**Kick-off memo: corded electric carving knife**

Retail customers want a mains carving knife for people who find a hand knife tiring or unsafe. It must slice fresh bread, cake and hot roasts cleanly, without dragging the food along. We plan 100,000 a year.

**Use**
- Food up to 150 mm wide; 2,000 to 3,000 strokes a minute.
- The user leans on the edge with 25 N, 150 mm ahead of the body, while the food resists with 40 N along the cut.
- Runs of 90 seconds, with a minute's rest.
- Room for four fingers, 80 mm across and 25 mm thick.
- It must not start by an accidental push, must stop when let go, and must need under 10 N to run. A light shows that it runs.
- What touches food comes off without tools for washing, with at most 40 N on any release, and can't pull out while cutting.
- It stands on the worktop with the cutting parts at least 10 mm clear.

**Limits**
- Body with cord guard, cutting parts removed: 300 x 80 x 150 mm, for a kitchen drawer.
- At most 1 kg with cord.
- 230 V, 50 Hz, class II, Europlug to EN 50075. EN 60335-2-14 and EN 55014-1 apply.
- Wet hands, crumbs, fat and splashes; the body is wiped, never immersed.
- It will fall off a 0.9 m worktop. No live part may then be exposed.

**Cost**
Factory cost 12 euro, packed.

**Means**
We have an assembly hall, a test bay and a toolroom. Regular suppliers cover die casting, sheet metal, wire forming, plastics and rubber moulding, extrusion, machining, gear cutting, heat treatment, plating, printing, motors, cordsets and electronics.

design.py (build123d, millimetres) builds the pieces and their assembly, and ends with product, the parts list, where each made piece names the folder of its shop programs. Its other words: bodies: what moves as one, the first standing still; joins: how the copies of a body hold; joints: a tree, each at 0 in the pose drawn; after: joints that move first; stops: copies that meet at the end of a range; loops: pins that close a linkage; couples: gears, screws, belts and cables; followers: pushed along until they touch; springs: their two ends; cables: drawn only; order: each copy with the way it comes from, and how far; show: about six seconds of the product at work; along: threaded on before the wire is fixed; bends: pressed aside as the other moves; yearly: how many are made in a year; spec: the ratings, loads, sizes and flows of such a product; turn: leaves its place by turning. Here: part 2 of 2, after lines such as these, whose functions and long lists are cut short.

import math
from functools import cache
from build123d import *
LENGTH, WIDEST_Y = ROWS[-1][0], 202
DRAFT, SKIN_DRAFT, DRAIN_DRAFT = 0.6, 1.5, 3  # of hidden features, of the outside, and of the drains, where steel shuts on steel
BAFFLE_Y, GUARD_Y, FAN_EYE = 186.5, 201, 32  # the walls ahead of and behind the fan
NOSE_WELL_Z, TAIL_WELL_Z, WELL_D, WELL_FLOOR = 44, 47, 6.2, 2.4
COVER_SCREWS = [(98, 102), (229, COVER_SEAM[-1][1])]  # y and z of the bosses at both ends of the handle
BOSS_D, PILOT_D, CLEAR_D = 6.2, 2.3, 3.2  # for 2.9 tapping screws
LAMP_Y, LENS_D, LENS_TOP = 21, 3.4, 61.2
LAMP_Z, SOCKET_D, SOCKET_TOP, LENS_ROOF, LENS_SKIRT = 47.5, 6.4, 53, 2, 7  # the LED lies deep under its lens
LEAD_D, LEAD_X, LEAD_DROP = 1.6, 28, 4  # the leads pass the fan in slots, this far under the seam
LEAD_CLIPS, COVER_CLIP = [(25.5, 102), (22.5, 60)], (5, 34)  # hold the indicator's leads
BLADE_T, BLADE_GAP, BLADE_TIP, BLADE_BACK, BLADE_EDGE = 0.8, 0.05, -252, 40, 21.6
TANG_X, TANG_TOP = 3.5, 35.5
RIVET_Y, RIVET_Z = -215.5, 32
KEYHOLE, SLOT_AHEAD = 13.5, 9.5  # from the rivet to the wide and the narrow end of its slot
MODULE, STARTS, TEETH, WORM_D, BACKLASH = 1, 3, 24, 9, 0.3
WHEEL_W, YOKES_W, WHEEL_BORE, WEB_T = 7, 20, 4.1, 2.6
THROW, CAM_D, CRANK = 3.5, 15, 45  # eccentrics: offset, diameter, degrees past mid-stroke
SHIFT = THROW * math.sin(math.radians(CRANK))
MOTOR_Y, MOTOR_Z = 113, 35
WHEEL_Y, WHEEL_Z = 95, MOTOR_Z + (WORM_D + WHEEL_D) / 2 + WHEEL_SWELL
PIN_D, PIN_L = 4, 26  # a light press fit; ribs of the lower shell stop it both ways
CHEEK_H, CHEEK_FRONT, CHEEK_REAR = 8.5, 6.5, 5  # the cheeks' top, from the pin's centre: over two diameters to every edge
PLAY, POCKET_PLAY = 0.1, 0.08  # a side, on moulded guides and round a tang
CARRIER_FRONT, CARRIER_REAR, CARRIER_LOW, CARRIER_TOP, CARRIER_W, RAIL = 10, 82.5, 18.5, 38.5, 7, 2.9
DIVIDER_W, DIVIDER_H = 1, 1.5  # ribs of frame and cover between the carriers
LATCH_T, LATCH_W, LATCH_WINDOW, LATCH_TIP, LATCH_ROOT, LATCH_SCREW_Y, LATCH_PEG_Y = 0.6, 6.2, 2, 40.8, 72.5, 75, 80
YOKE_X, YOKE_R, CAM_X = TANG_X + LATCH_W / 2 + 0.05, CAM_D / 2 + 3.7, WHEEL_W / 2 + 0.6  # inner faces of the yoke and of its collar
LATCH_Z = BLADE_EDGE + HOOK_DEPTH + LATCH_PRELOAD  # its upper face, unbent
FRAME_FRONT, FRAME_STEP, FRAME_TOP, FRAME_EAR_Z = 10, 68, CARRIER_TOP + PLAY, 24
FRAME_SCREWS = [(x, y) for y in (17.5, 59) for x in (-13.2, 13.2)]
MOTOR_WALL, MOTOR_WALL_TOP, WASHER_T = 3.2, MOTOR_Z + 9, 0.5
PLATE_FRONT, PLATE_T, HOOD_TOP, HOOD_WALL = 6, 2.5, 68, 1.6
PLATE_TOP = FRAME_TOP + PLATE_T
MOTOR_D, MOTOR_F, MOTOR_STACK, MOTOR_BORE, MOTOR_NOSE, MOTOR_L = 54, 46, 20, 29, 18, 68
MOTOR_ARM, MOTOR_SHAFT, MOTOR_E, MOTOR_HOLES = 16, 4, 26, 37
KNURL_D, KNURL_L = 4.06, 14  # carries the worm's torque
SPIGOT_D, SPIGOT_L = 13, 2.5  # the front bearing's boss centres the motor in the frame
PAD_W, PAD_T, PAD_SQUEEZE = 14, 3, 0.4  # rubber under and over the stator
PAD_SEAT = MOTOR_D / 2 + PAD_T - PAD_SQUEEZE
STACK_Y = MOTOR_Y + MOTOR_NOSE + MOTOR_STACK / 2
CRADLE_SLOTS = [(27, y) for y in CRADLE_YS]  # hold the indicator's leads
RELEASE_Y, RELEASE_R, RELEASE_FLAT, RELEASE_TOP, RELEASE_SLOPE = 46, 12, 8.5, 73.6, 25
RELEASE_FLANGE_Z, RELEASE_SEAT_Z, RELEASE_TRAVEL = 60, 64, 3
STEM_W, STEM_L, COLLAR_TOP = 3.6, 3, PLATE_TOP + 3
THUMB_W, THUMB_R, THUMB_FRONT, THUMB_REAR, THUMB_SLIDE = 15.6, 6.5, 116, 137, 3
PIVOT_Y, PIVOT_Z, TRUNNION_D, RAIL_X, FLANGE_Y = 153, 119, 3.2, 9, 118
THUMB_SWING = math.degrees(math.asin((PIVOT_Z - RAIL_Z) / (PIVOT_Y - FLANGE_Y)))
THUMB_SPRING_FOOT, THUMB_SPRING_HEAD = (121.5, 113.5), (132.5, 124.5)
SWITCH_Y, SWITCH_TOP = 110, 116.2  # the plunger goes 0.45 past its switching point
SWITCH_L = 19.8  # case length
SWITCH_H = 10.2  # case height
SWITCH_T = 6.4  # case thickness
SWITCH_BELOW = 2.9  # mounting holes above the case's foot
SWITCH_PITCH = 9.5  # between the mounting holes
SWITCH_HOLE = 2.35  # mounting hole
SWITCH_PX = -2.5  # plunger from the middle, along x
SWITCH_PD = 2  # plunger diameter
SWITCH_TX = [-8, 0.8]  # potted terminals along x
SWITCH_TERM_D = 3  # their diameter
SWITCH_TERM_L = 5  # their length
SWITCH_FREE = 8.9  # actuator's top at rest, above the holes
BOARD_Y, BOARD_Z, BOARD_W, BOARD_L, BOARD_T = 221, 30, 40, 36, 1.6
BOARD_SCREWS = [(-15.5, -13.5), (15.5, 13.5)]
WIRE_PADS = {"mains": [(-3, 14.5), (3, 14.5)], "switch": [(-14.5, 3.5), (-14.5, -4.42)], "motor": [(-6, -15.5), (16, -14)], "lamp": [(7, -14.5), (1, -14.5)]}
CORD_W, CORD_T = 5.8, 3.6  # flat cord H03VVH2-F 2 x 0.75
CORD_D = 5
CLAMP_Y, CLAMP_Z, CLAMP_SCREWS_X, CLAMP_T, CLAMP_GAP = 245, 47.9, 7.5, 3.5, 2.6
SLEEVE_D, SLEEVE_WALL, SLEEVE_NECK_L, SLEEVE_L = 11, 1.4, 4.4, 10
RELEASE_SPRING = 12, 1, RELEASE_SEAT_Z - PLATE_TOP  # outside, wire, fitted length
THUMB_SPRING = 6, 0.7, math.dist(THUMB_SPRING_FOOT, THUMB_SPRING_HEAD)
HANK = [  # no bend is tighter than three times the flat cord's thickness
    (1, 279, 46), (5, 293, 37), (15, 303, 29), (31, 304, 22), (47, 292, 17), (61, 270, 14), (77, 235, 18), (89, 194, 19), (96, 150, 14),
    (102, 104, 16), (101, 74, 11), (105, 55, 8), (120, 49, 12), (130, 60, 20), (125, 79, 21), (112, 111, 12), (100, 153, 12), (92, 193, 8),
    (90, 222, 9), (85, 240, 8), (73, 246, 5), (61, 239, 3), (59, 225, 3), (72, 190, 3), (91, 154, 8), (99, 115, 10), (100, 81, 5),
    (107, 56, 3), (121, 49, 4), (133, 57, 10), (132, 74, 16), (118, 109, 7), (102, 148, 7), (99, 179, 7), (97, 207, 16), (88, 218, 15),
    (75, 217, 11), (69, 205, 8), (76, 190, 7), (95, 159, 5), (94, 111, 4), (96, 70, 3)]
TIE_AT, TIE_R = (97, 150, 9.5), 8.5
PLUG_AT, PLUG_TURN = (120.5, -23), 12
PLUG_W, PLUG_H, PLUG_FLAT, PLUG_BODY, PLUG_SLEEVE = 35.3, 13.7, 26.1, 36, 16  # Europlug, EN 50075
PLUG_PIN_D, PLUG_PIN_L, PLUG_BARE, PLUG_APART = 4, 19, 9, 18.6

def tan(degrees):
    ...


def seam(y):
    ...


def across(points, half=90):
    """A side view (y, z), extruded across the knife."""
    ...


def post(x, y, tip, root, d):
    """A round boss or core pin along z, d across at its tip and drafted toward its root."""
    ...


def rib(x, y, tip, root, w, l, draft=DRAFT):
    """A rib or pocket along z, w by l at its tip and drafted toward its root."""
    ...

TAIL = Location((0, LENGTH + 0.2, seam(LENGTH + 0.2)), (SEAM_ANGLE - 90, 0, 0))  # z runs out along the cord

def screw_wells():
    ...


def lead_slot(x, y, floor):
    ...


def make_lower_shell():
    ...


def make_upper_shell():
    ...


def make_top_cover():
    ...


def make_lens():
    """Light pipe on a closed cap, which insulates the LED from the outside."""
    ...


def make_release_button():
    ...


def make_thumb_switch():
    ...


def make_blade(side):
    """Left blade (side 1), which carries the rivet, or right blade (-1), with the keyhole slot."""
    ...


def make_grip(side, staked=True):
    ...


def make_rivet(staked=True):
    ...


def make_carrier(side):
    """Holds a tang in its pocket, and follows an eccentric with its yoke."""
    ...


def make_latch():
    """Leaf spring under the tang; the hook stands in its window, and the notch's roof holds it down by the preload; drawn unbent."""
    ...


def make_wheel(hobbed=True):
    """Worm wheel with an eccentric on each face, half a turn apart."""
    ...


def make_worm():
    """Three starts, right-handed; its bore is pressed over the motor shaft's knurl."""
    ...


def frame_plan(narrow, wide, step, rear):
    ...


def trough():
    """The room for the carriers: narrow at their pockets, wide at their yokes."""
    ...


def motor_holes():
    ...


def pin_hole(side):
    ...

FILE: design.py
def cheek_outline(grow=0):
    """Side view of the cheeks that carry the cross pin."""
    top = WHEEL_Z + CHEEK_H + grow
    return [(MOTOR_Y - MOTOR_WALL + grow, MOTOR_WALL_TOP + grow), (WHEEL_Y + CHEEK_REAR + grow, top), (WHEEL_Y - CHEEK_FRONT - grow, top), (WHEEL_Y - 13 - grow, FRAME_TOP)]

def make_frame():
    """Trough that guides the carriers, with cheeks for the cross pin and a wall for the motor."""
    narrow, floor = CARRIER_W + PLAY, CARRIER_LOW - PLAY
    with BuildPart() as frame:
        with BuildSketch(Plane.XY.offset(FRAME_TOP)):
            Polygon(*frame_plan(narrow + 2.5, PIN_L / 2, FRAME_STEP - 2.4, MOTOR_Y - 1), align=None)
        extrude(amount=floor - 2.4 - FRAME_TOP, taper=DRAFT)
        with BuildSketch(Plane((0, MOTOR_Y, FRAME_TOP))) as wall:
            Rectangle(MOTOR_HOLES + 11, 2 * MOTOR_WALL)
        extrude(amount=floor - 2.4 - FRAME_TOP, taper=DRAFT)
        extrude(wall.sketch, amount=MOTOR_WALL_TOP - FRAME_TOP, taper=DRAFT)
        split(bisect_by=Plane.XZ.offset(-MOTOR_Y), keep=Keep.TOP)
        add(across([*cheek_outline(), (MOTOR_Y - 1, FRAME_TOP), (MOTOR_Y - 1, MOTOR_WALL_TOP)])
            & rib(0, WHEEL_Y, HOOD_TOP, FRAME_TOP, PIN_L - 2 * (HOOD_TOP - FRAME_TOP) * tan(DRAFT), 50))
        for x, y in FRAME_SCREWS:
            add([post(x, y, FRAME_EAR_Z, FRAME_TOP, BOSS_D + 0.4), rib(x * 0.8, y, FRAME_EAR_Z, FRAME_TOP, 3, 3.6)])
            add(post(x, y, FRAME_EAR_Z, FRAME_TOP, CLEAR_D), mode=Mode.SUBTRACT)
        add([*trough(), *motor_holes(), pin_hole(1), pin_hole(-1)], mode=Mode.SUBTRACT)
        add(rib(0, FRAME_FRONT + 13.5, floor + DIVIDER_H, floor, DIVIDER_W, 25))
    return frame.part


def hood(grow=0):
    """The room over wheel and yokes; grow gives the outside of its wall."""
    top, rear = HOOD_TOP + grow, MOTOR_Y - MOTOR_WALL + 0.5 + grow
    front = FRAME_STEP - 1.5 - 1.2 * grow
    with BuildPart() as room:
        with BuildSketch(Plane.YZ) as profile:
            Polygon((front, FRAME_TOP), (rear + (top - FRAME_TOP) * tan(DRAFT), FRAME_TOP), (rear, top), (front + (top - FRAME_TOP) * tan(30), top), align=None)
            fillet(profile.vertices().group_by(Axis.Y)[-1], YOKE_R - 2 + grow)
        extrude(amount=YOKES_W, both=True)
        add(rib(0, WHEEL_Y, top + 1, FRAME_TOP - 1, YOKES_W + 0.6 + 2 * grow, 80), mode=Mode.INTERSECT)
    return room.part


def cheek_room():
    return across([*cheek_outline(PLAY), (MOTOR_Y + 5, FRAME_TOP), (MOTOR_Y + 5, MOTOR_WALL_TOP + PLAY)])


def make_drive_cover():
    """Keeps the carriers down and the grease in, guides the release stem and holds the LED."""
    with BuildPart() as cover:
        with BuildSketch(Plane.XY.offset(FRAME_TOP)):
            with Locations((0, (PLATE_FRONT + FRAME_STEP) / 2)):
                RectangleRounded(2 * CARRIER_W + 5, FRAME_STEP - PLATE_FRONT, 2.5)
            for x, y in FRAME_SCREWS[1::2]:
                with Locations((0, y)):
                    SlotCenterToCenter(2 * x, 7.4)
            with Locations(*FRAME_SCREWS):
                Circle(CLEAR_D / 2, mode=Mode.SUBTRACT)
        extrude(amount=PLATE_T)
        add(hood(HOOD_WALL))
        add([hood(), cheek_room()], mode=Mode.SUBTRACT)
        for y0, y1 in ((FRAME_FRONT + 1, RELEASE_Y - 3), (RELEASE_Y + 3, FRAME_STEP - 3)):
            add(rib(0, (y0 + y1) / 2, FRAME_TOP - DIVIDER_H, FRAME_TOP, DIVIDER_W, y1 - y0))
        add(rib(0, FRAME_SCREWS[0][1] - 4, PLATE_TOP + 5, PLATE_TOP, 2 * CARRIER_W + 4, 1.8))  # stiffens the front, where the cut presses up
        add(post(0, RELEASE_Y, COLLAR_TOP, PLATE_TOP, RELEASE_SPRING[0] - 2 * RELEASE_SPRING[1] - 0.6))  # centres the spring
        add(rib(0, RELEASE_Y, FRAME_TOP, COLLAR_TOP, STEM_W + 0.3, STEM_L + 0.8), mode=Mode.SUBTRACT)
        add([post(0, LAMP_Y, SOCKET_TOP, PLATE_TOP, SOCKET_D), rib(*COVER_CLIP, PLATE_TOP + 4.5, PLATE_TOP, 5, 1.4)])
        add([post(0, LAMP_Y, LAMP_Z, SOCKET_TOP, 4), rib(0, LAMP_Y, PLATE_TOP, SOCKET_TOP, 3.2, LEAD_D), rib(0, LAMP_Y + 2, PLATE_TOP, SOCKET_TOP, LEAD_D + 0.1, 4),
             lead_slot(*COVER_CLIP, PLATE_TOP)], mode=Mode.SUBTRACT)
    return cover.part


def make_motor_pad():
    """Self-adhesive; keeps the stator's heat and shaking off the shells."""
    with BuildPart() as pad:
        with BuildSketch():
            RectangleRounded(PAD_W, PAD_W, 2)
        extrude(amount=PAD_T)
    return pad.part


def make_cord_clamp():
    """."""
    with BuildPart() as clamp:
        with BuildSketch():
            SlotCenterToCenter(2 * CLAMP_SCREWS_X, 7)
            with GridLocations(2 * CLAMP_SCREWS_X, 0, 2, 1):
                Circle(CLEAR_D / 2, mode=Mode.SUBTRACT)
        extrude(amount=CLAMP_T, taper=1)
    return clamp.part


def make_cord_sleeve():
    """Bend guard; its oval neck lies between the shells."""
    with BuildPart() as sleeve:
        with BuildSketch(Plane.XZ):
            Polygon((0, 0), (SLEEVE_D / 2, 0), (SLEEVE_D / 2, 2), (CORD_W / 2 + 1, SLEEVE_L), (0, SLEEVE_L), align=None)
        revolve(axis=Axis.Z)
        with Locations((0, 0, -SLEEVE_NECK_L - 0.8)):
            Cylinder(SLEEVE_D / 2, 1.6)
        with BuildSketch():
            SlotOverall(CORD_W + 2 * SLEEVE_WALL, CORD_T + 2 * SLEEVE_WALL)
        extrude(amount=-SLEEVE_NECK_L)
        with BuildSketch():
            SlotOverall(CORD_W, CORD_T)
        extrude(amount=SLEEVE_L, both=True, mode=Mode.SUBTRACT)
    return sleeve.part


def make_board():
    """Fuse, suppression parts, the switch's connector and a resistor in each lead of the indicator."""
    with BuildPart() as board:
        with BuildSketch():
            Rectangle(BOARD_W, BOARD_L)
            with Locations(*BOARD_SCREWS):
                Circle(CLEAR_D / 2, mode=Mode.SUBTRACT)
        extrude(amount=BOARD_T)
    return board.part


def make_spring(outer, wire, length):
    with BuildPart() as spring:
        with BuildSketch():
            Circle(outer / 2)
            Circle(outer / 2 - wire, mode=Mode.SUBTRACT)
        extrude(amount=length)
    return spring.part


def make_motor_bridges():
    low = -MOTOR_NOSE - MOTOR_STACK
    with BuildPart() as bridges:
        with Locations((0, 0, -2.5), (0, 0, 2.5 - MOTOR_L)):
            Box(MOTOR_F, MOTOR_ARM, 5)
        for x in (4.5 - MOTOR_F / 2, MOTOR_F / 2 - 4.5):
            with Locations((x, 0, -MOTOR_NOSE / 2)):
                Box(9, MOTOR_ARM, MOTOR_NOSE)
            with Locations((x, 0, (low - MOTOR_L) / 2)):
                Box(9, MOTOR_ARM, MOTOR_L + low)
        with Locations((0, 0, -4), (0, 0, -MOTOR_L - 2)):
            Cylinder(7.5, 8)  # bearing seats
        Cylinder(SPIGOT_D / 2, 2 * SPIGOT_L)
        with Locations((0, 0, 2.5 - MOTOR_L)):
            Box(14, MOTOR_D * 0.9, 5)
        with Locations((0, MOTOR_D * 0.32, 11 - MOTOR_L), (0, -MOTOR_D * 0.32, 11 - MOTOR_L)):
            Box(11, MOTOR_D * 0.26, 12)  # brush holders
        with GridLocations(MOTOR_HOLES, 0, 2, 1):
            Cylinder(2, 20, mode=Mode.SUBTRACT)
        Cylinder(MOTOR_SHAFT / 2 + 0.05, 3 * MOTOR_L, mode=Mode.SUBTRACT)
    return bridges.part


def make_motor_coils():
    with BuildPart() as coils:
        with BuildSketch(Plane.XY.offset(-MOTOR_NOSE - MOTOR_STACK - 10)):
            Circle(MOTOR_D * 0.42)
            Circle(MOTOR_BORE / 2 + 2, mode=Mode.SUBTRACT)
            Rectangle(MOTOR_D, MOTOR_ARM + 2, mode=Mode.SUBTRACT)
        extrude(amount=MOTOR_STACK + 20)
        with Locations((0, 0, -MOTOR_NOSE - MOTOR_STACK / 2)):
            Box(MOTOR_D * 0.4, MOTOR_D, MOTOR_STACK, mode=Mode.SUBTRACT)  # the poles go through
    return coils.part


def make_motor_stator():
    with BuildPart() as stator:
        with BuildSketch(Plane.XY.offset(-MOTOR_NOSE)):
            Circle(MOTOR_D / 2)
            Rectangle(MOTOR_F, MOTOR_D, mode=Mode.INTERSECT)
            Circle(MOTOR_BORE / 2, mode=Mode.SUBTRACT)
        extrude(amount=-MOTOR_STACK)
        add(make_motor_coils(), mode=Mode.SUBTRACT)
    return stator.part


def make_motor_rotor():
    with BuildPart() as rotor:
        with Locations((0, 0, (MOTOR_E - MOTOR_L - 18) / 2)):
            Cylinder(MOTOR_SHAFT / 2, MOTOR_E + MOTOR_L + 18)
        with Locations((0, 0, MOTOR_E - 1 - KNURL_L / 2)), PolarLocations(0, 6, angular_range=180):
            Box(KNURL_D, 0.4, KNURL_L)  # straight knurl
        with Locations((0, 0, -MOTOR_NOSE - MOTOR_STACK / 2)):
            Cylinder(MOTOR_BORE / 2 - 0.5, MOTOR_STACK)
            Cylinder(MOTOR_BORE * 0.42, MOTOR_STACK + 14)  # winding heads
        with Locations((0, 0, 13 - MOTOR_L)):
            Cylinder(9, 14)  # commutator
        with Locations((0, 0, -MOTOR_L - 12)):
            Cylinder(5, 9)
            with PolarLocations(13, 9):
                Box(18, 1.5, 9)  # fan, whose blades face the motor
        with Locations((0, 0, -MOTOR_L - 16.75)):
            Cylinder(22.5, 1.5)
    return rotor.part


def make_switch_case():
    top = SWITCH_H - SWITCH_BELOW
    with BuildPart() as case:
        with Locations((0, top - SWITCH_H / 2, SWITCH_T / 2)):
            Box(SWITCH_L, SWITCH_H, SWITCH_T)
        chamfer(case.edges().filter_by(Axis.Z), 0.4)
        with Locations((-SWITCH_PITCH / 2, 0, SWITCH_T / 2), (SWITCH_PITCH / 2, 0, SWITCH_T / 2)):
            Cylinder(SWITCH_HOLE / 2, SWITCH_T, mode=Mode.SUBTRACT)
        with Locations(Location((SWITCH_PX, top - 1, SWITCH_T / 2), (90, 0, 0))):
            Cylinder(SWITCH_PD / 2 + 0.05, 2.4, mode=Mode.SUBTRACT)  # the plunger's guide
        with BuildSketch(Plane.XY.offset(SWITCH_T - 1.2)):
            with Locations((0, top - SWITCH_H / 2)):
                Rectangle(SWITCH_L, SWITCH_H)
                Rectangle(SWITCH_L - 0.4, SWITCH_H - 0.4, mode=Mode.SUBTRACT)
        extrude(amount=0.15, mode=Mode.SUBTRACT)  # joint of case and cover
    return case.part

def make_switch_plunger():
    foot = SWITCH_H - SWITCH_BELOW - 1.2
    with BuildPart() as plunger:
        with Locations(Location((SWITCH_PX, (SWITCH_FREE + foot) / 2, SWITCH_T / 2), (90, 0, 0))):
            Cylinder(SWITCH_PD / 2, SWITCH_FREE - foot)
        fillet(plunger.edges().group_by(Axis.Y)[-1], SWITCH_PD / 5)
    return plunger.part


def make_switch_terminals():
    with BuildPart() as terminals:
        with Locations(*[Location((x, -SWITCH_BELOW - SWITCH_TERM_L / 2, SWITCH_T / 2), (90, 0, 0)) for x in SWITCH_TX]):
            Cylinder(SWITCH_TERM_D / 2, SWITCH_TERM_L)
    return terminals.part


def make_lamp():
    with BuildPart() as lamp:
        with BuildSketch(Plane.XZ) as profile:
            Polygon((0, 0), (1.9, 0), (1.9, 1), (1.5, 1), (1.5, 5.2), (0, 5.2), align=None)
            fillet(profile.vertices().sort_by_distance((1.5, 5.2))[0], 1.4)
        revolve(axis=Axis.Z)
        with Locations((-1.27, 0, -2), (1.27, 0, -2)):
            Box(0.5, 0.5, 4)
    return lamp.part


def make_plug():
    """The face is on z = 0; the cord leaves along +z."""
    def outline(z, w, flat, h):
        with BuildSketch(Plane.XY.offset(z)) as section:
            Polygon((-w / 2 - 0.4, 0), (-flat / 2, -h / 2), (flat / 2, -h / 2), (w / 2 + 0.4, 0), (flat / 2, h / 2), (-flat / 2, h / 2), align=None)
            fillet(section.vertices(), 2)
        return section.sketch
    with BuildPart() as plug:
        extrude(outline(0, PLUG_W, PLUG_FLAT, PLUG_H), 18, dir=(0, 0, 1))
        loft([outline(*row) for row in ((18, PLUG_W, PLUG_FLAT, PLUG_H), (24, 32, 23, 13.4), (30, 22, 14.5, 12.4), (PLUG_BODY, 15, 8.5, 11))])
        with Locations(*[Location((0, side * (PLUG_H / 2 + 3.8 - k * k * 0.05), 21 + 3 * k), (0, 90, 0)) for k in range(5) for side in (-1, 1)]):
            Cylinder(4.2, 11, mode=Mode.SUBTRACT)  # grip
        with BuildSketch(Plane.XY.offset(PLUG_BODY)):
            RectangleRounded(13, 10.5, 4.5)
        with BuildSketch(Plane.XY.offset(PLUG_BODY + PLUG_SLEEVE)):
            RectangleRounded(11, 8.5, 3.5)
        loft()
        with Locations(*[(side * 5 * (k % 2), side * 4 * (1 - k % 2), PLUG_BODY + 2 + 2.8 * k) for k in range(5) for side in (-1, 1)]):
            Box(9, 5, 1.2, mode=Mode.SUBTRACT)  # slots of the bend relief
        with BuildSketch(), GridLocations(PLUG_APART, 0, 2, 1):
            Circle(PLUG_PIN_D / 2 - 0.12)
        extrude(amount=PLUG_BARE - PLUG_PIN_L)
    return plug.part


def make_plug_pin():
    with BuildPart() as pin:
        Cylinder(PLUG_PIN_D / 2, PLUG_BARE, align=(Align.CENTER, Align.CENTER, Align.MIN))
        fillet(pin.edges().sort_by(Axis.Z)[0], 1.4)
    return pin.part


def make_screw(d, length, head_d, head_h):
    """Pan head with a cross recess; the shank points to -z."""
    with BuildPart() as screw:
        with BuildSketch(Plane.XZ) as profile:
            Polygon((0, -length), (d * 0.3, -length), (d / 2, d * 0.3 - length), (d / 2, 0), (head_d / 2, 0), (head_d / 2, head_h), (0, head_h), align=None)
            fillet(profile.vertices().sort_by_distance((head_d / 2, head_h))[0], head_h / 2)
        revolve(axis=Axis.Z)
        with Locations((0, 0, head_h)), PolarLocations(0, 2, angular_range=180):
            Box(d, d / 4, head_h, mode=Mode.SUBTRACT)
    return screw.part


def make_washer():
    with BuildPart() as washer:
        with BuildSketch():
            Circle(4.5)
            Circle(2.15, mode=Mode.SUBTRACT)
        extrude(amount=WASHER_T)
    return washer.part


def make_cross_pin():
    with BuildPart() as pin:
        Cylinder(PIN_D / 2, PIN_L, align=(Align.CENTER, Align.CENTER, Align.MIN))
        chamfer(pin.edges().filter_by(GeomType.CIRCLE), 0.4)
    return pin.part


FLAT = Plane.YZ.location  # stands a piece that is drawn lying flat in the knife
LEFT, RIGHT = Pos(0, SHIFT, 0), Pos(0, -SHIFT, 0)
MOTOR = Location((0, MOTOR_Y, MOTOR_Z), (90, 0, 0))
SWITCH = Location((0, SWITCH_Y + SWITCH_T / 2, SWITCH_TOP - SWITCH_H + SWITCH_BELOW), (90, 0, 0))
PLUG = Location((*PLUG_AT, PLUG_H / 2), (0, 0, PLUG_TURN)) * Rot(-90, 0, 0)
UP = Rot(180, 0, 0)

if __name__ == "__main__":
    screw_9, screw_13, screw_25 = (make_screw(2.9, length, 5.5, 2.4) for length in (9.5, 13, 25))
    latch_screw, motor_screw, latch, plug_pin = make_screw(2.2, 6.5, 4.2, 1.8), make_screw(4, 10, 8, 3.1), make_latch(), make_plug_pin()
    sides = ((LEFT, TANG_X), (RIGHT, -TANG_X))
    assembly = Compound(children=[
        Location() * make_lower_shell(),  # Lower shell-1
        Location() * make_upper_shell(),  # Upper shell-1
        Location() * make_top_cover(),  # Top cover-1
        Location() * make_release_button(),  # Release button-1
        Pos(0, RELEASE_Y, PLATE_TOP) * make_spring(*RELEASE_SPRING),  # Release spring-1
        Location() * make_thumb_switch(),  # Thumb switch-1
        Location((0, *THUMB_SPRING_FOOT), (-45, 0, 0)) * make_spring(*THUMB_SPRING),  # Thumb spring-1
        SWITCH * make_switch_case(),  # Microswitch-1
        SWITCH * make_switch_plunger(),  # Microswitch plunger-1
        SWITCH * make_switch_terminals(),  # Microswitch terminals-1
        Pos(0, LAMP_Y, LAMP_Z) * make_lamp(),  # Indicator LED-1
        Pos(0, LAMP_Y, 0) * make_lens(),  # Indicator lens-1
        LEFT * FLAT * make_blade(1),  # Left blade-1
        RIGHT * FLAT * make_blade(-1),  # Right blade-1
        LEFT * FLAT * make_grip(1),  # Left grip-1
        RIGHT * FLAT * make_grip(-1),  # Right grip-1
        LEFT * FLAT * Pos(RIVET_Y, RIVET_Z, BLADE_GAP) * make_rivet(),  # Tip rivet-1
        LEFT * FLAT * make_carrier(1),  # Left carrier-1
        RIGHT * FLAT * make_carrier(-1),  # Right carrier-1
        *[side * Pos(x, 0, LATCH_Z - LATCH_T) * latch for side, x in sides],  # Latch spring
        *[side * Pos(x, LATCH_SCREW_Y, LATCH_Z - LATCH_T) * UP * latch_screw for side, x in sides],  # Latch screw
        FLAT * Location((WHEEL_Y, WHEEL_Z, 0), (0, 0, 90 - CRANK)) * make_wheel(),  # Worm wheel-1
        FLAT * Pos(WHEEL_Y, WHEEL_Z, -PIN_L / 2) * make_cross_pin(),  # Cross pin-1
        MOTOR * Location((0, 0, MOTOR_Y - WHEEL_Y), (0, 0, 90)) * make_worm(),  # Worm-1
        MOTOR * make_motor_bridges(),  # Motor bridges-1
        MOTOR * make_motor_stator(),  # Motor stator-1
        MOTOR * make_motor_coils(),  # Motor coils-1
        MOTOR * make_motor_rotor(),  # Motor rotor-1
        *[MOTOR * Pos(x, 0, MOTOR_WALL) * make_washer() for x in (-MOTOR_HOLES / 2, MOTOR_HOLES / 2)],  # Lock washer
        *[MOTOR * Pos(x, 0, MOTOR_WALL + WASHER_T) * motor_screw for x in (-MOTOR_HOLES / 2, MOTOR_HOLES / 2)],  # Motor screw
        *[Pos(0, STACK_Y, z) * make_motor_pad() for z in (MOTOR_Z - PAD_SEAT, MOTOR_Z + PAD_SEAT - PAD_T)],  # Motor pad
        Location() * make_frame(),  # Drive frame-1
        Location() * make_drive_cover(),  # Drive cover-1
        *[Pos(x, y, PLATE_TOP) * screw_25 for x, y in FRAME_SCREWS],  # Drive screw
        Pos(0, BOARD_Y, BOARD_Z) * make_board(),  # Board-1
        *[Pos(x, BOARD_Y + y, BOARD_Z + BOARD_T) * screw_9 for x, y in BOARD_SCREWS],  # Board screw
        TAIL * make_cord_sleeve(),  # Cord sleeve-1
        Pos(0, CLAMP_Y, CLAMP_Z) * make_cord_clamp(),  # Cord clamp-1
        *[Pos(x, CLAMP_Y, CLAMP_Z + CLAMP_T) * screw_13 for x in (-CLAMP_SCREWS_X, CLAMP_SCREWS_X)],  # Clamp screw
        *[Pos(0, y, z - WELL_FLOOR) * UP * screw_13 for y, z in COVER_SCREWS],  # Cover screw
        *[Pos(x, y, z - WELL_FLOOR) * UP * screw_13 for x, y, z in screw_wells()],  # Shell screw
        PLUG * make_plug(),  # Plug-1
        *[PLUG * Pos(x, 0, -PLUG_PIN_L) * plug_pin for x in (-PLUG_APART / 2, PLUG_APART / 2)],  # Plug pin
    ])


def cable(d, finish, points):
    ways = [(Vector(points[min(k + 1, len(points) - 1)]) - Vector(points[max(k - 1, 0)])).normalized() for k in range(len(points))]
    return {"d": d, "finish": finish, "through": [["housing", list(p), list(way)] for p, way in zip(points, ways)]}


def wire(d, colour, pad, points):
    """A lead that rises from a pad of the board."""
    x, y = pad
    return cable(d, f"{colour} plastic", [(x, BOARD_Y + y, BOARD_Z + BOARD_T), (x, BOARD_Y + y, BOARD_Z + 10), *points])


def in_slots(slots, layer):
    """Through slots of the lower shell, where the leads lie one on another."""
    return [(x, y + way, seam(y) - LEAD_DROP + layer * LEAD_D) for x, y in slots for way in (2, -2)]


def past_fan(side, layer):
    return [(side * 22, GUARD_Y + 5, seam(GUARD_Y) - LEAD_DROP + layer * LEAD_D), *in_slots([(side * LEAD_X, y) for y in (GUARD_Y, BAFFLE_Y)], layer)]


def made(folder, material, finish, **more):
    return {"folder": folder, "material": material, "finish": finish, **more}


def copies(name, count):
    return [f"{name}-{k + 1}" for k in range(count)]


def put(names, way, travel):
    return {"put": names, "from": way, "travel": travel}


X, Y, Z = [1, 0, 0], [0, 1, 0], [0, 0, 1]
NX, NY, NZ = [-1, 0, 0], [0, -1, 0], [0, 0, -1]
WHITE, GREEN = "#f4f4f4 plastic", "#a6d62e plastic"
MOTOR_NAME = "universal motor 230 V, 120 W, 19000 rpm, 54 x 20 stator, shaft 4 with a knurled end, with fan and thermal fuse"
SWITCH_NAME = "sealed subminiature microswitch 20 x 10 x 6.4, 5 A 250 V, with two potted leads and a VH plug"
PLUG_NAME = "Europlug 2.5 A 250 V, white, with a ribbed grip, moulded on 1.5 m of flat mains cord 2 x 0.75 mm2"
CORD_END = (0, CLAMP_Y - 5, seam(CLAMP_Y - 5))
TERMINAL_Z, COIL_Y = SWITCH_TOP - SWITCH_H - SWITCH_TERM_L, STACK_Y + MOTOR_STACK / 2 + 10
CAM_Z = THROW * math.cos(math.radians(CRANK))
CUTTING_FORCE, GUIDE_DRAG, MOTOR_TORQUE = 20, 12, 36  # N along each blade; N in the guides when the knife is leant on; N mm at rated power

product = {
    "name": "Electric carving knife",
    "yearly": 100000,
    "pieces": {
        "Lower shell": made("lower_shell", "ABS V0", WHITE),
        "Upper shell": made("upper_shell", "ABS V0", WHITE),
        "Top cover": made("top_cover", "ABS V0", WHITE),
        "Release button": made("release_button", "ABS", GREEN),
        "Thumb switch": made("thumb_switch", "ABS V0", GREEN),
        "Release spring": made("release_spring", "stainless steel 304", "stainless steel"),
        "Thumb spring": made("thumb_spring", "stainless steel 304", "stainless steel"),
        "Left blade": made("left_blade", "stainless steel 420", "stainless steel"),
        "Right blade": made("right_blade", "stainless steel 420", "stainless steel"),
        "Left grip": made("left_grip", "PP", GREEN, set=True),
        "Right grip": made("right_grip", "PP", GREEN, set=True),
        "Tip rivet": made("tip_rivet", "stainless steel 304", "stainless steel", set=True),
        "Left carrier": made("left_carrier", "acetal (POM)", "black plastic"),
        "Right carrier": made("right_carrier", "acetal (POM)", "black plastic"),
        "Latch spring": made("latch_spring", "stainless spring steel 301", "stainless steel", flexible=True),
        "Worm wheel": made("worm_wheel", "PA6", "#e8dfc0 plastic"),
        "Worm": made("worm", "free-cutting steel 11SMnPb30", "steel"),
        "Drive frame": made("drive_frame", "PA6-GF30 V0", "grey plastic"),
        "Drive cover": made("drive_cover", "PA6-GF30 V0", "grey plastic"),
        "Indicator lens": made("indicator_lens", "PC V0", "#5a1410 translucent plastic"),
        "Motor pad": made("motor_pad", "rubber EPDM", "black rubber"),
        "Cord clamp": made("cord_clamp", "PA6 V0", "#e8dfc0 plastic"),
        "Cord sleeve": made("cord_sleeve", "TPE", WHITE),
        "Board": made("board", "FR4", "green"),
        "Motor bridges": {"bought": MOTOR_NAME, "material": "aluminium", "finish": "aluminium", "grams": 55,
                          "threads": [{"male": False, "d": 4, "pitch": 0.7, "from": [x, 0, 0], "to": [x, 0, -10]} for x in (-MOTOR_HOLES / 2, MOTOR_HOLES / 2)]},
        "Motor stator": {"bought": MOTOR_NAME, "material": "silicon steel", "finish": "grey steel", "grams": 120},
        "Motor coils": {"bought": MOTOR_NAME, "material": "copper", "finish": "copper", "grams": 55},
        "Motor rotor": {"bought": MOTOR_NAME, "material": "steel", "finish": "steel", "grams": 140},
        "Microswitch": {"bought": SWITCH_NAME, "material": "pbt", "finish": "black plastic", "grams": 1.3},
        "Microswitch plunger": {"bought": SWITCH_NAME, "material": "pbt", "finish": "red plastic", "grams": 0.02},
        "Microswitch terminals": {"bought": SWITCH_NAME, "material": "epoxy", "finish": "black plastic", "grams": 0.28},
        "Indicator LED": {"bought": "LED 3", "finish": "red plastic"},
        "Plug": {"bought": PLUG_NAME, "material": "pvc", "finish": WHITE, "grams": 68},
        "Plug pin": {"bought": PLUG_NAME, "material": "brass", "finish": "nickel", "grams": 1},
        "Cross pin": {"bought": "ISO2338 4x26"},
        "Motor screw": {"bought": "ISO7045 M4x10"},
        "Lock washer": {"bought": "DIN137 M4"},
        "Latch screw": {"bought": "TAPPING 2.2x6.5"},
        "Drive screw": {"bought": "TAPPING 2.9x25"},
        "Board screw": {"bought": "TAPPING 2.9x9.5"},
        "Clamp screw": {"bought": "TAPPING 2.9x13"},
        "Cover screw": {"bought": "TAPPING 2.9x13"},
        "Shell screw": {"bought": "TAPPING 2.9x13"},
    },
    "bodies": {
        "housing": ["Lower shell-1"],
        "rotor": ["Motor rotor-1", "Worm-1"],
        "wheel": ["Worm wheel-1"],
        "left": ["Left carrier-1", "Latch spring-1", "Latch screw-1", "Left blade-1", "Left grip-1", "Tip rivet-1"],
        "right": ["Right carrier-1", "Latch spring-2", "Latch screw-2", "Right blade-1", "Right grip-1"],
        "button": ["Release button-1"],
        "thumb switch": ["Thumb switch-1"],
        "plunger": ["Microswitch plunger-1"],
    },
    "joins": [
        ["Worm-1", "Motor rotor-1", "press"], ["Cross pin-1", "Drive frame-1", "press"],
        ["Motor pad-1", "Motor stator-1", "glue"], ["Motor pad-2", "Motor stator-1", "glue"],
        ["Tip rivet-1", "Left blade-1", "stake"], ["Left grip-1", "Left blade-1", "stake"], ["Right grip-1", "Right blade-1", "stake"],
        ["Left blade-1", "Latch spring-1", "snap"], ["Right blade-1", "Latch spring-2", "snap"],  # with the release held down, both blades pull out as a pair
    ],
    "joints": [
        {"name": "motor", "type": "hinge", "on": "housing", "moves": "rotor", "at": [0, MOTOR_Y, MOTOR_Z], "axis": Y},
        {"name": "wheel", "type": "hinge", "on": "housing", "moves": "wheel", "at": [0, WHEEL_Y, WHEEL_Z], "axis": X},
        {"name": "left stroke", "type": "slide", "on": "housing", "moves": "left", "at": [TANG_X, RELEASE_Y, CARRIER_TOP - 10], "axis": Y},
        {"name": "right stroke", "type": "slide", "on": "housing", "moves": "right", "at": [-TANG_X, RELEASE_Y, CARRIER_TOP - 10], "axis": Y},
        {"name": "release", "type": "slide", "on": "housing", "moves": "button", "at": [0, RELEASE_Y, RELEASE_FLANGE_Z], "axis": NZ, "range": [0, RELEASE_TRAVEL]},
        {"name": "thumb", "type": "turn-slide", "on": "housing", "moves": "thumb switch", "at": [0, PIVOT_Y, PIVOT_Z], "axis": NY, "about": X,
         "range": {"slide": [0, THUMB_SLIDE], "turn": [0, THUMB_SWING]}, "after": {"thumb.slide": THUMB_SLIDE}},
        {"name": "contact", "type": "slide", "on": "housing", "moves": "plunger", "at": [SWITCH_PX, SWITCH_Y, SWITCH_TOP], "axis": NZ, "range": [0, 1]},
    ],
    "bends": [["Latch spring-1", "Release button-1"], ["Latch spring-2", "Release button-1"]],  # by 2.6 mm; 1.9 frees the hook
    "stops": [
        {"joint": "release", "at": 0, "between": ["Release button-1", "Top cover-1"]},
        {"joint": "release", "at": RELEASE_TRAVEL, "between": ["Release button-1", "Drive cover-1"]},
        {"joint": "thumb.slide", "at": 0, "between": ["Thumb switch-1", "Upper shell-1"]},
        {"joint": "thumb.slide", "at": THUMB_SLIDE, "between": ["Thumb switch-1", "Upper shell-1"]},
        {"joint": "thumb.turn", "at": 0, "between": ["Thumb switch-1", "Top cover-1"]},
        {"joint": "thumb.turn", "at": THUMB_SWING, "between": ["Thumb switch-1", "Upper shell-1"]},
    ],
    "couples": [{"follows": "wheel", "drive": "motor", "ratio": -STARTS / TEETH, "between": ["Worm wheel-1", "Worm-1"]}],  # teeth, eccentrics and guides are greased
    "loops": [{"between": [body, "wheel"], "type": "slot", "at": [side * (CARRIER_W + 1.5), WHEEL_Y + side * SHIFT, WHEEL_Z + side * CAM_Z], "axis": X, "along": Z}
              for body, side in (("left", 1), ("right", -1))],
    "followers": [{"joint": "contact", "between": ["Microswitch plunger-1", "Thumb switch-1"], "toward": -1}],
    "springs": [
        {"copy": "Release spring-1", "from": ["housing", [0, RELEASE_Y, PLATE_TOP]], "to": ["button", [0, RELEASE_Y, RELEASE_SEAT_Z]]},
        {"copy": "Thumb spring-1", "from": ["housing", [0, *THUMB_SPRING_FOOT]], "to": ["thumb switch", [0, *THUMB_SPRING_HEAD]]},
    ],
    "cables": [
        cable(CORD_D, WHITE, [CORD_END, *[(0, y, seam(y)) for y in (CLAMP_Y, LENGTH, LENGTH + SLEEVE_L)], *HANK,
                              *[(PLUG * Pos(0, 0, PLUG_BODY + PLUG_SLEEVE + z)).position for z in (8, 0)]]),
        cable(2, WHITE, [Vector(TIE_AT) + Vector(TIE_R * math.cos(k * math.pi / 4), k * 0.3 - 2, TIE_R * math.sin(k * math.pi / 4)) for k in range(15)]),
        wire(2, "brown", WIRE_PADS["mains"][0], [CORD_END]),
        wire(2, "blue", WIRE_PADS["mains"][1], [CORD_END]),
        *[wire(LEAD_D, "brown", pad, [(pad[0], BOARD_Y + pad[1], 56), (x * 2, 219, 72), (x, 217, 92), (x, 205, 103), (x, 170, 111.5), (x, 143, 115.7), (x, 128, 114.5), (x, 118, 112), *end,
                                      (tag, SWITCH_Y, TERMINAL_Z - 2), (tag, SWITCH_Y, TERMINAL_Z)])  # their slack lies behind the fan's rear wall
          for pad, x, tag, end in zip(WIRE_PADS["switch"], (-5.5, 5.5), SWITCH_TX, ([(-6.5, 114.3, 106), (-6, 112.6, 100)],
                                                                                    [(4.4, 114.5, 113.5), (2, 114.2, 112.6), (1, 114.2, 106), (1, 113, 100)]))],
        *[wire(LEAD_D, "black", pad, [*past_fan(side, 1 + side), (side * 24, 174, 47), (side * 13, COIL_Y, MOTOR_Z + 15)])
          for pad, side in zip(WIRE_PADS["motor"], (-1, 1))],
        *[wire(LEAD_D, "red", pad, [*past_fan(1, k), *in_slots(CRADLE_SLOTS + LEAD_CLIPS, k), (17, 48, z - 2), (8, 40, z), (COVER_CLIP[0], COVER_CLIP[1] + 2, z),
                                    (COVER_CLIP[0], COVER_CLIP[1] - 2, z), (0, LAMP_Y + 6, z), (0, LAMP_Y + 2, z), (x, LAMP_Y, LAMP_Z - 4)])
          for k, (pad, x, z) in enumerate(zip(WIRE_PADS["lamp"], (-1.27, 1.27), (PLATE_TOP + LEAD_D / 2, PLATE_TOP + 1.5 * LEAD_D)))],
    ],

    "order": [
        {"put": ["Lower shell-1"]},
        {"group": "motor", "steps": [{"put": ["Motor bridges-1", "Motor stator-1", "Motor coils-1", "Motor rotor-1"]}, put(["Worm-1"], NY, 20),
                                     put(["Motor pad-1"], NZ, 10), put(["Motor pad-2"], Z, 10)]},
        *[{"group": f"{side} carrier", "steps": [{"put": [f"{side} carrier-1"]}, put([f"Latch spring-{k}"], NZ, 10), put([f"Latch screw-{k}"], NZ, 12)]}
          for k, side in ((1, "Left"), (2, "Right"))],
        {"group": "crank", "steps": [{"put": ["Worm wheel-1"]}, put(["@Left carrier"], X, 15), put(["@Right carrier"], NX, 15)]},
        {"group": "drive", "steps": [{"put": ["Drive frame-1"]}, put(["@motor"], Y, 35), put(copies("Lock washer", 2), NY, 10),
                                     put(copies("Motor screw", 2), NY, 15), put(["@crank"], Z, 45), put(["Cross pin-1"], X, 30)]},
        put(["@drive"], Z, 50), put(["Drive cover-1"], Z, 40), put(copies("Drive screw", 4), Z, 30),
        put(["Plug-1", *copies("Plug pin", 2)], Z, 20), put(["Cord sleeve-1"], Z, 15),  # the sleeve is threaded on the cord first
        put(["Board-1"], Z, 30), put(copies("Board screw", 2), Z, 30),  # the leads of cord, motor and LED are soldered in before
        put(["Indicator LED-1"], Z, 15), put(["Indicator lens-1"], Z, 15),
        put(["Cord clamp-1"], Z, 15), put(copies("Clamp screw", 2), Z, 20),
        put(["Release spring-1"], Z, 30), put(["Release button-1"], Z, 50),
        {"group": "handle", "steps": [{"put": ["Upper shell-1"]}, put(["Microswitch-1", "Microswitch plunger-1", "Microswitch terminals-1"], Z, 30),
                                      put(["Thumb spring-1"], [0, 1, 1], 20), put(["Thumb switch-1"], Z, 20), put(["Top cover-1"], Z, 90), put(copies("Cover screw", 2), NZ, 80)]},
        put(["@handle"], Z, 70), put(copies("Shell screw", 4), NZ, 60),  # the switch is plugged into the board as the handle comes down
        {"group": "right blade", "steps": [{"put": ["Right blade-1"]}, put(["Right grip-1"], NX, 10)]},
        {"group": "blades", "steps": [{"put": ["Left blade-1"]}, put(["Tip rivet-1"], NX, 10), put(["Left grip-1"], X, 10),
                                      {"put": ["@right blade"], "path": [[0, 2 * SHIFT - KEYHOLE, 0], [-10, 0, 0]]}]},
        put(["@blades"], NY, 80),  # the user does this; each tang bends its latch down on the way in
    ],
    "show": [
        {"move": {"thumb.slide": THUMB_SLIDE}, "seconds": 0.5}, {"move": {"thumb.turn": THUMB_SWING}, "seconds": 0.3}, {"light": True, "seconds": 0.2},
        {"move": {"motor": 4 * 360 * TEETH / STARTS}, "seconds": 3.5, "steady": True},
        {"move": {"thumb.turn": 0}, "seconds": 0.2}, {"light": False, "seconds": 0.1}, {"move": {"thumb.slide": 0}, "seconds": 0.3},
        {"move": {"release": RELEASE_TRAVEL}, "seconds": 0.5}, {"move": {"release": 0}, "seconds": 0.4},
    ],
    "spec": {"volts": 230, "watts": 120, "grams": 800, "size": [None, None, 130],
             "work": [{"drive": "motor", "by": "motor", "out": "wheel", "travel": 360 * STARTS / TEETH, "newtons": (2 * CUTTING_FORCE + GUIDE_DRAG) * THROW, "rated": MOTOR_TORQUE}],
             "loads": [{"on": "Left blade-1", "newtons": 25, "way": Z, "at": [0, -150, BLADE_EDGE + 3]},
                       {"joint": "release", "newtons": 50}, {"joint": "thumb.turn", "newtons": 50}]},
}
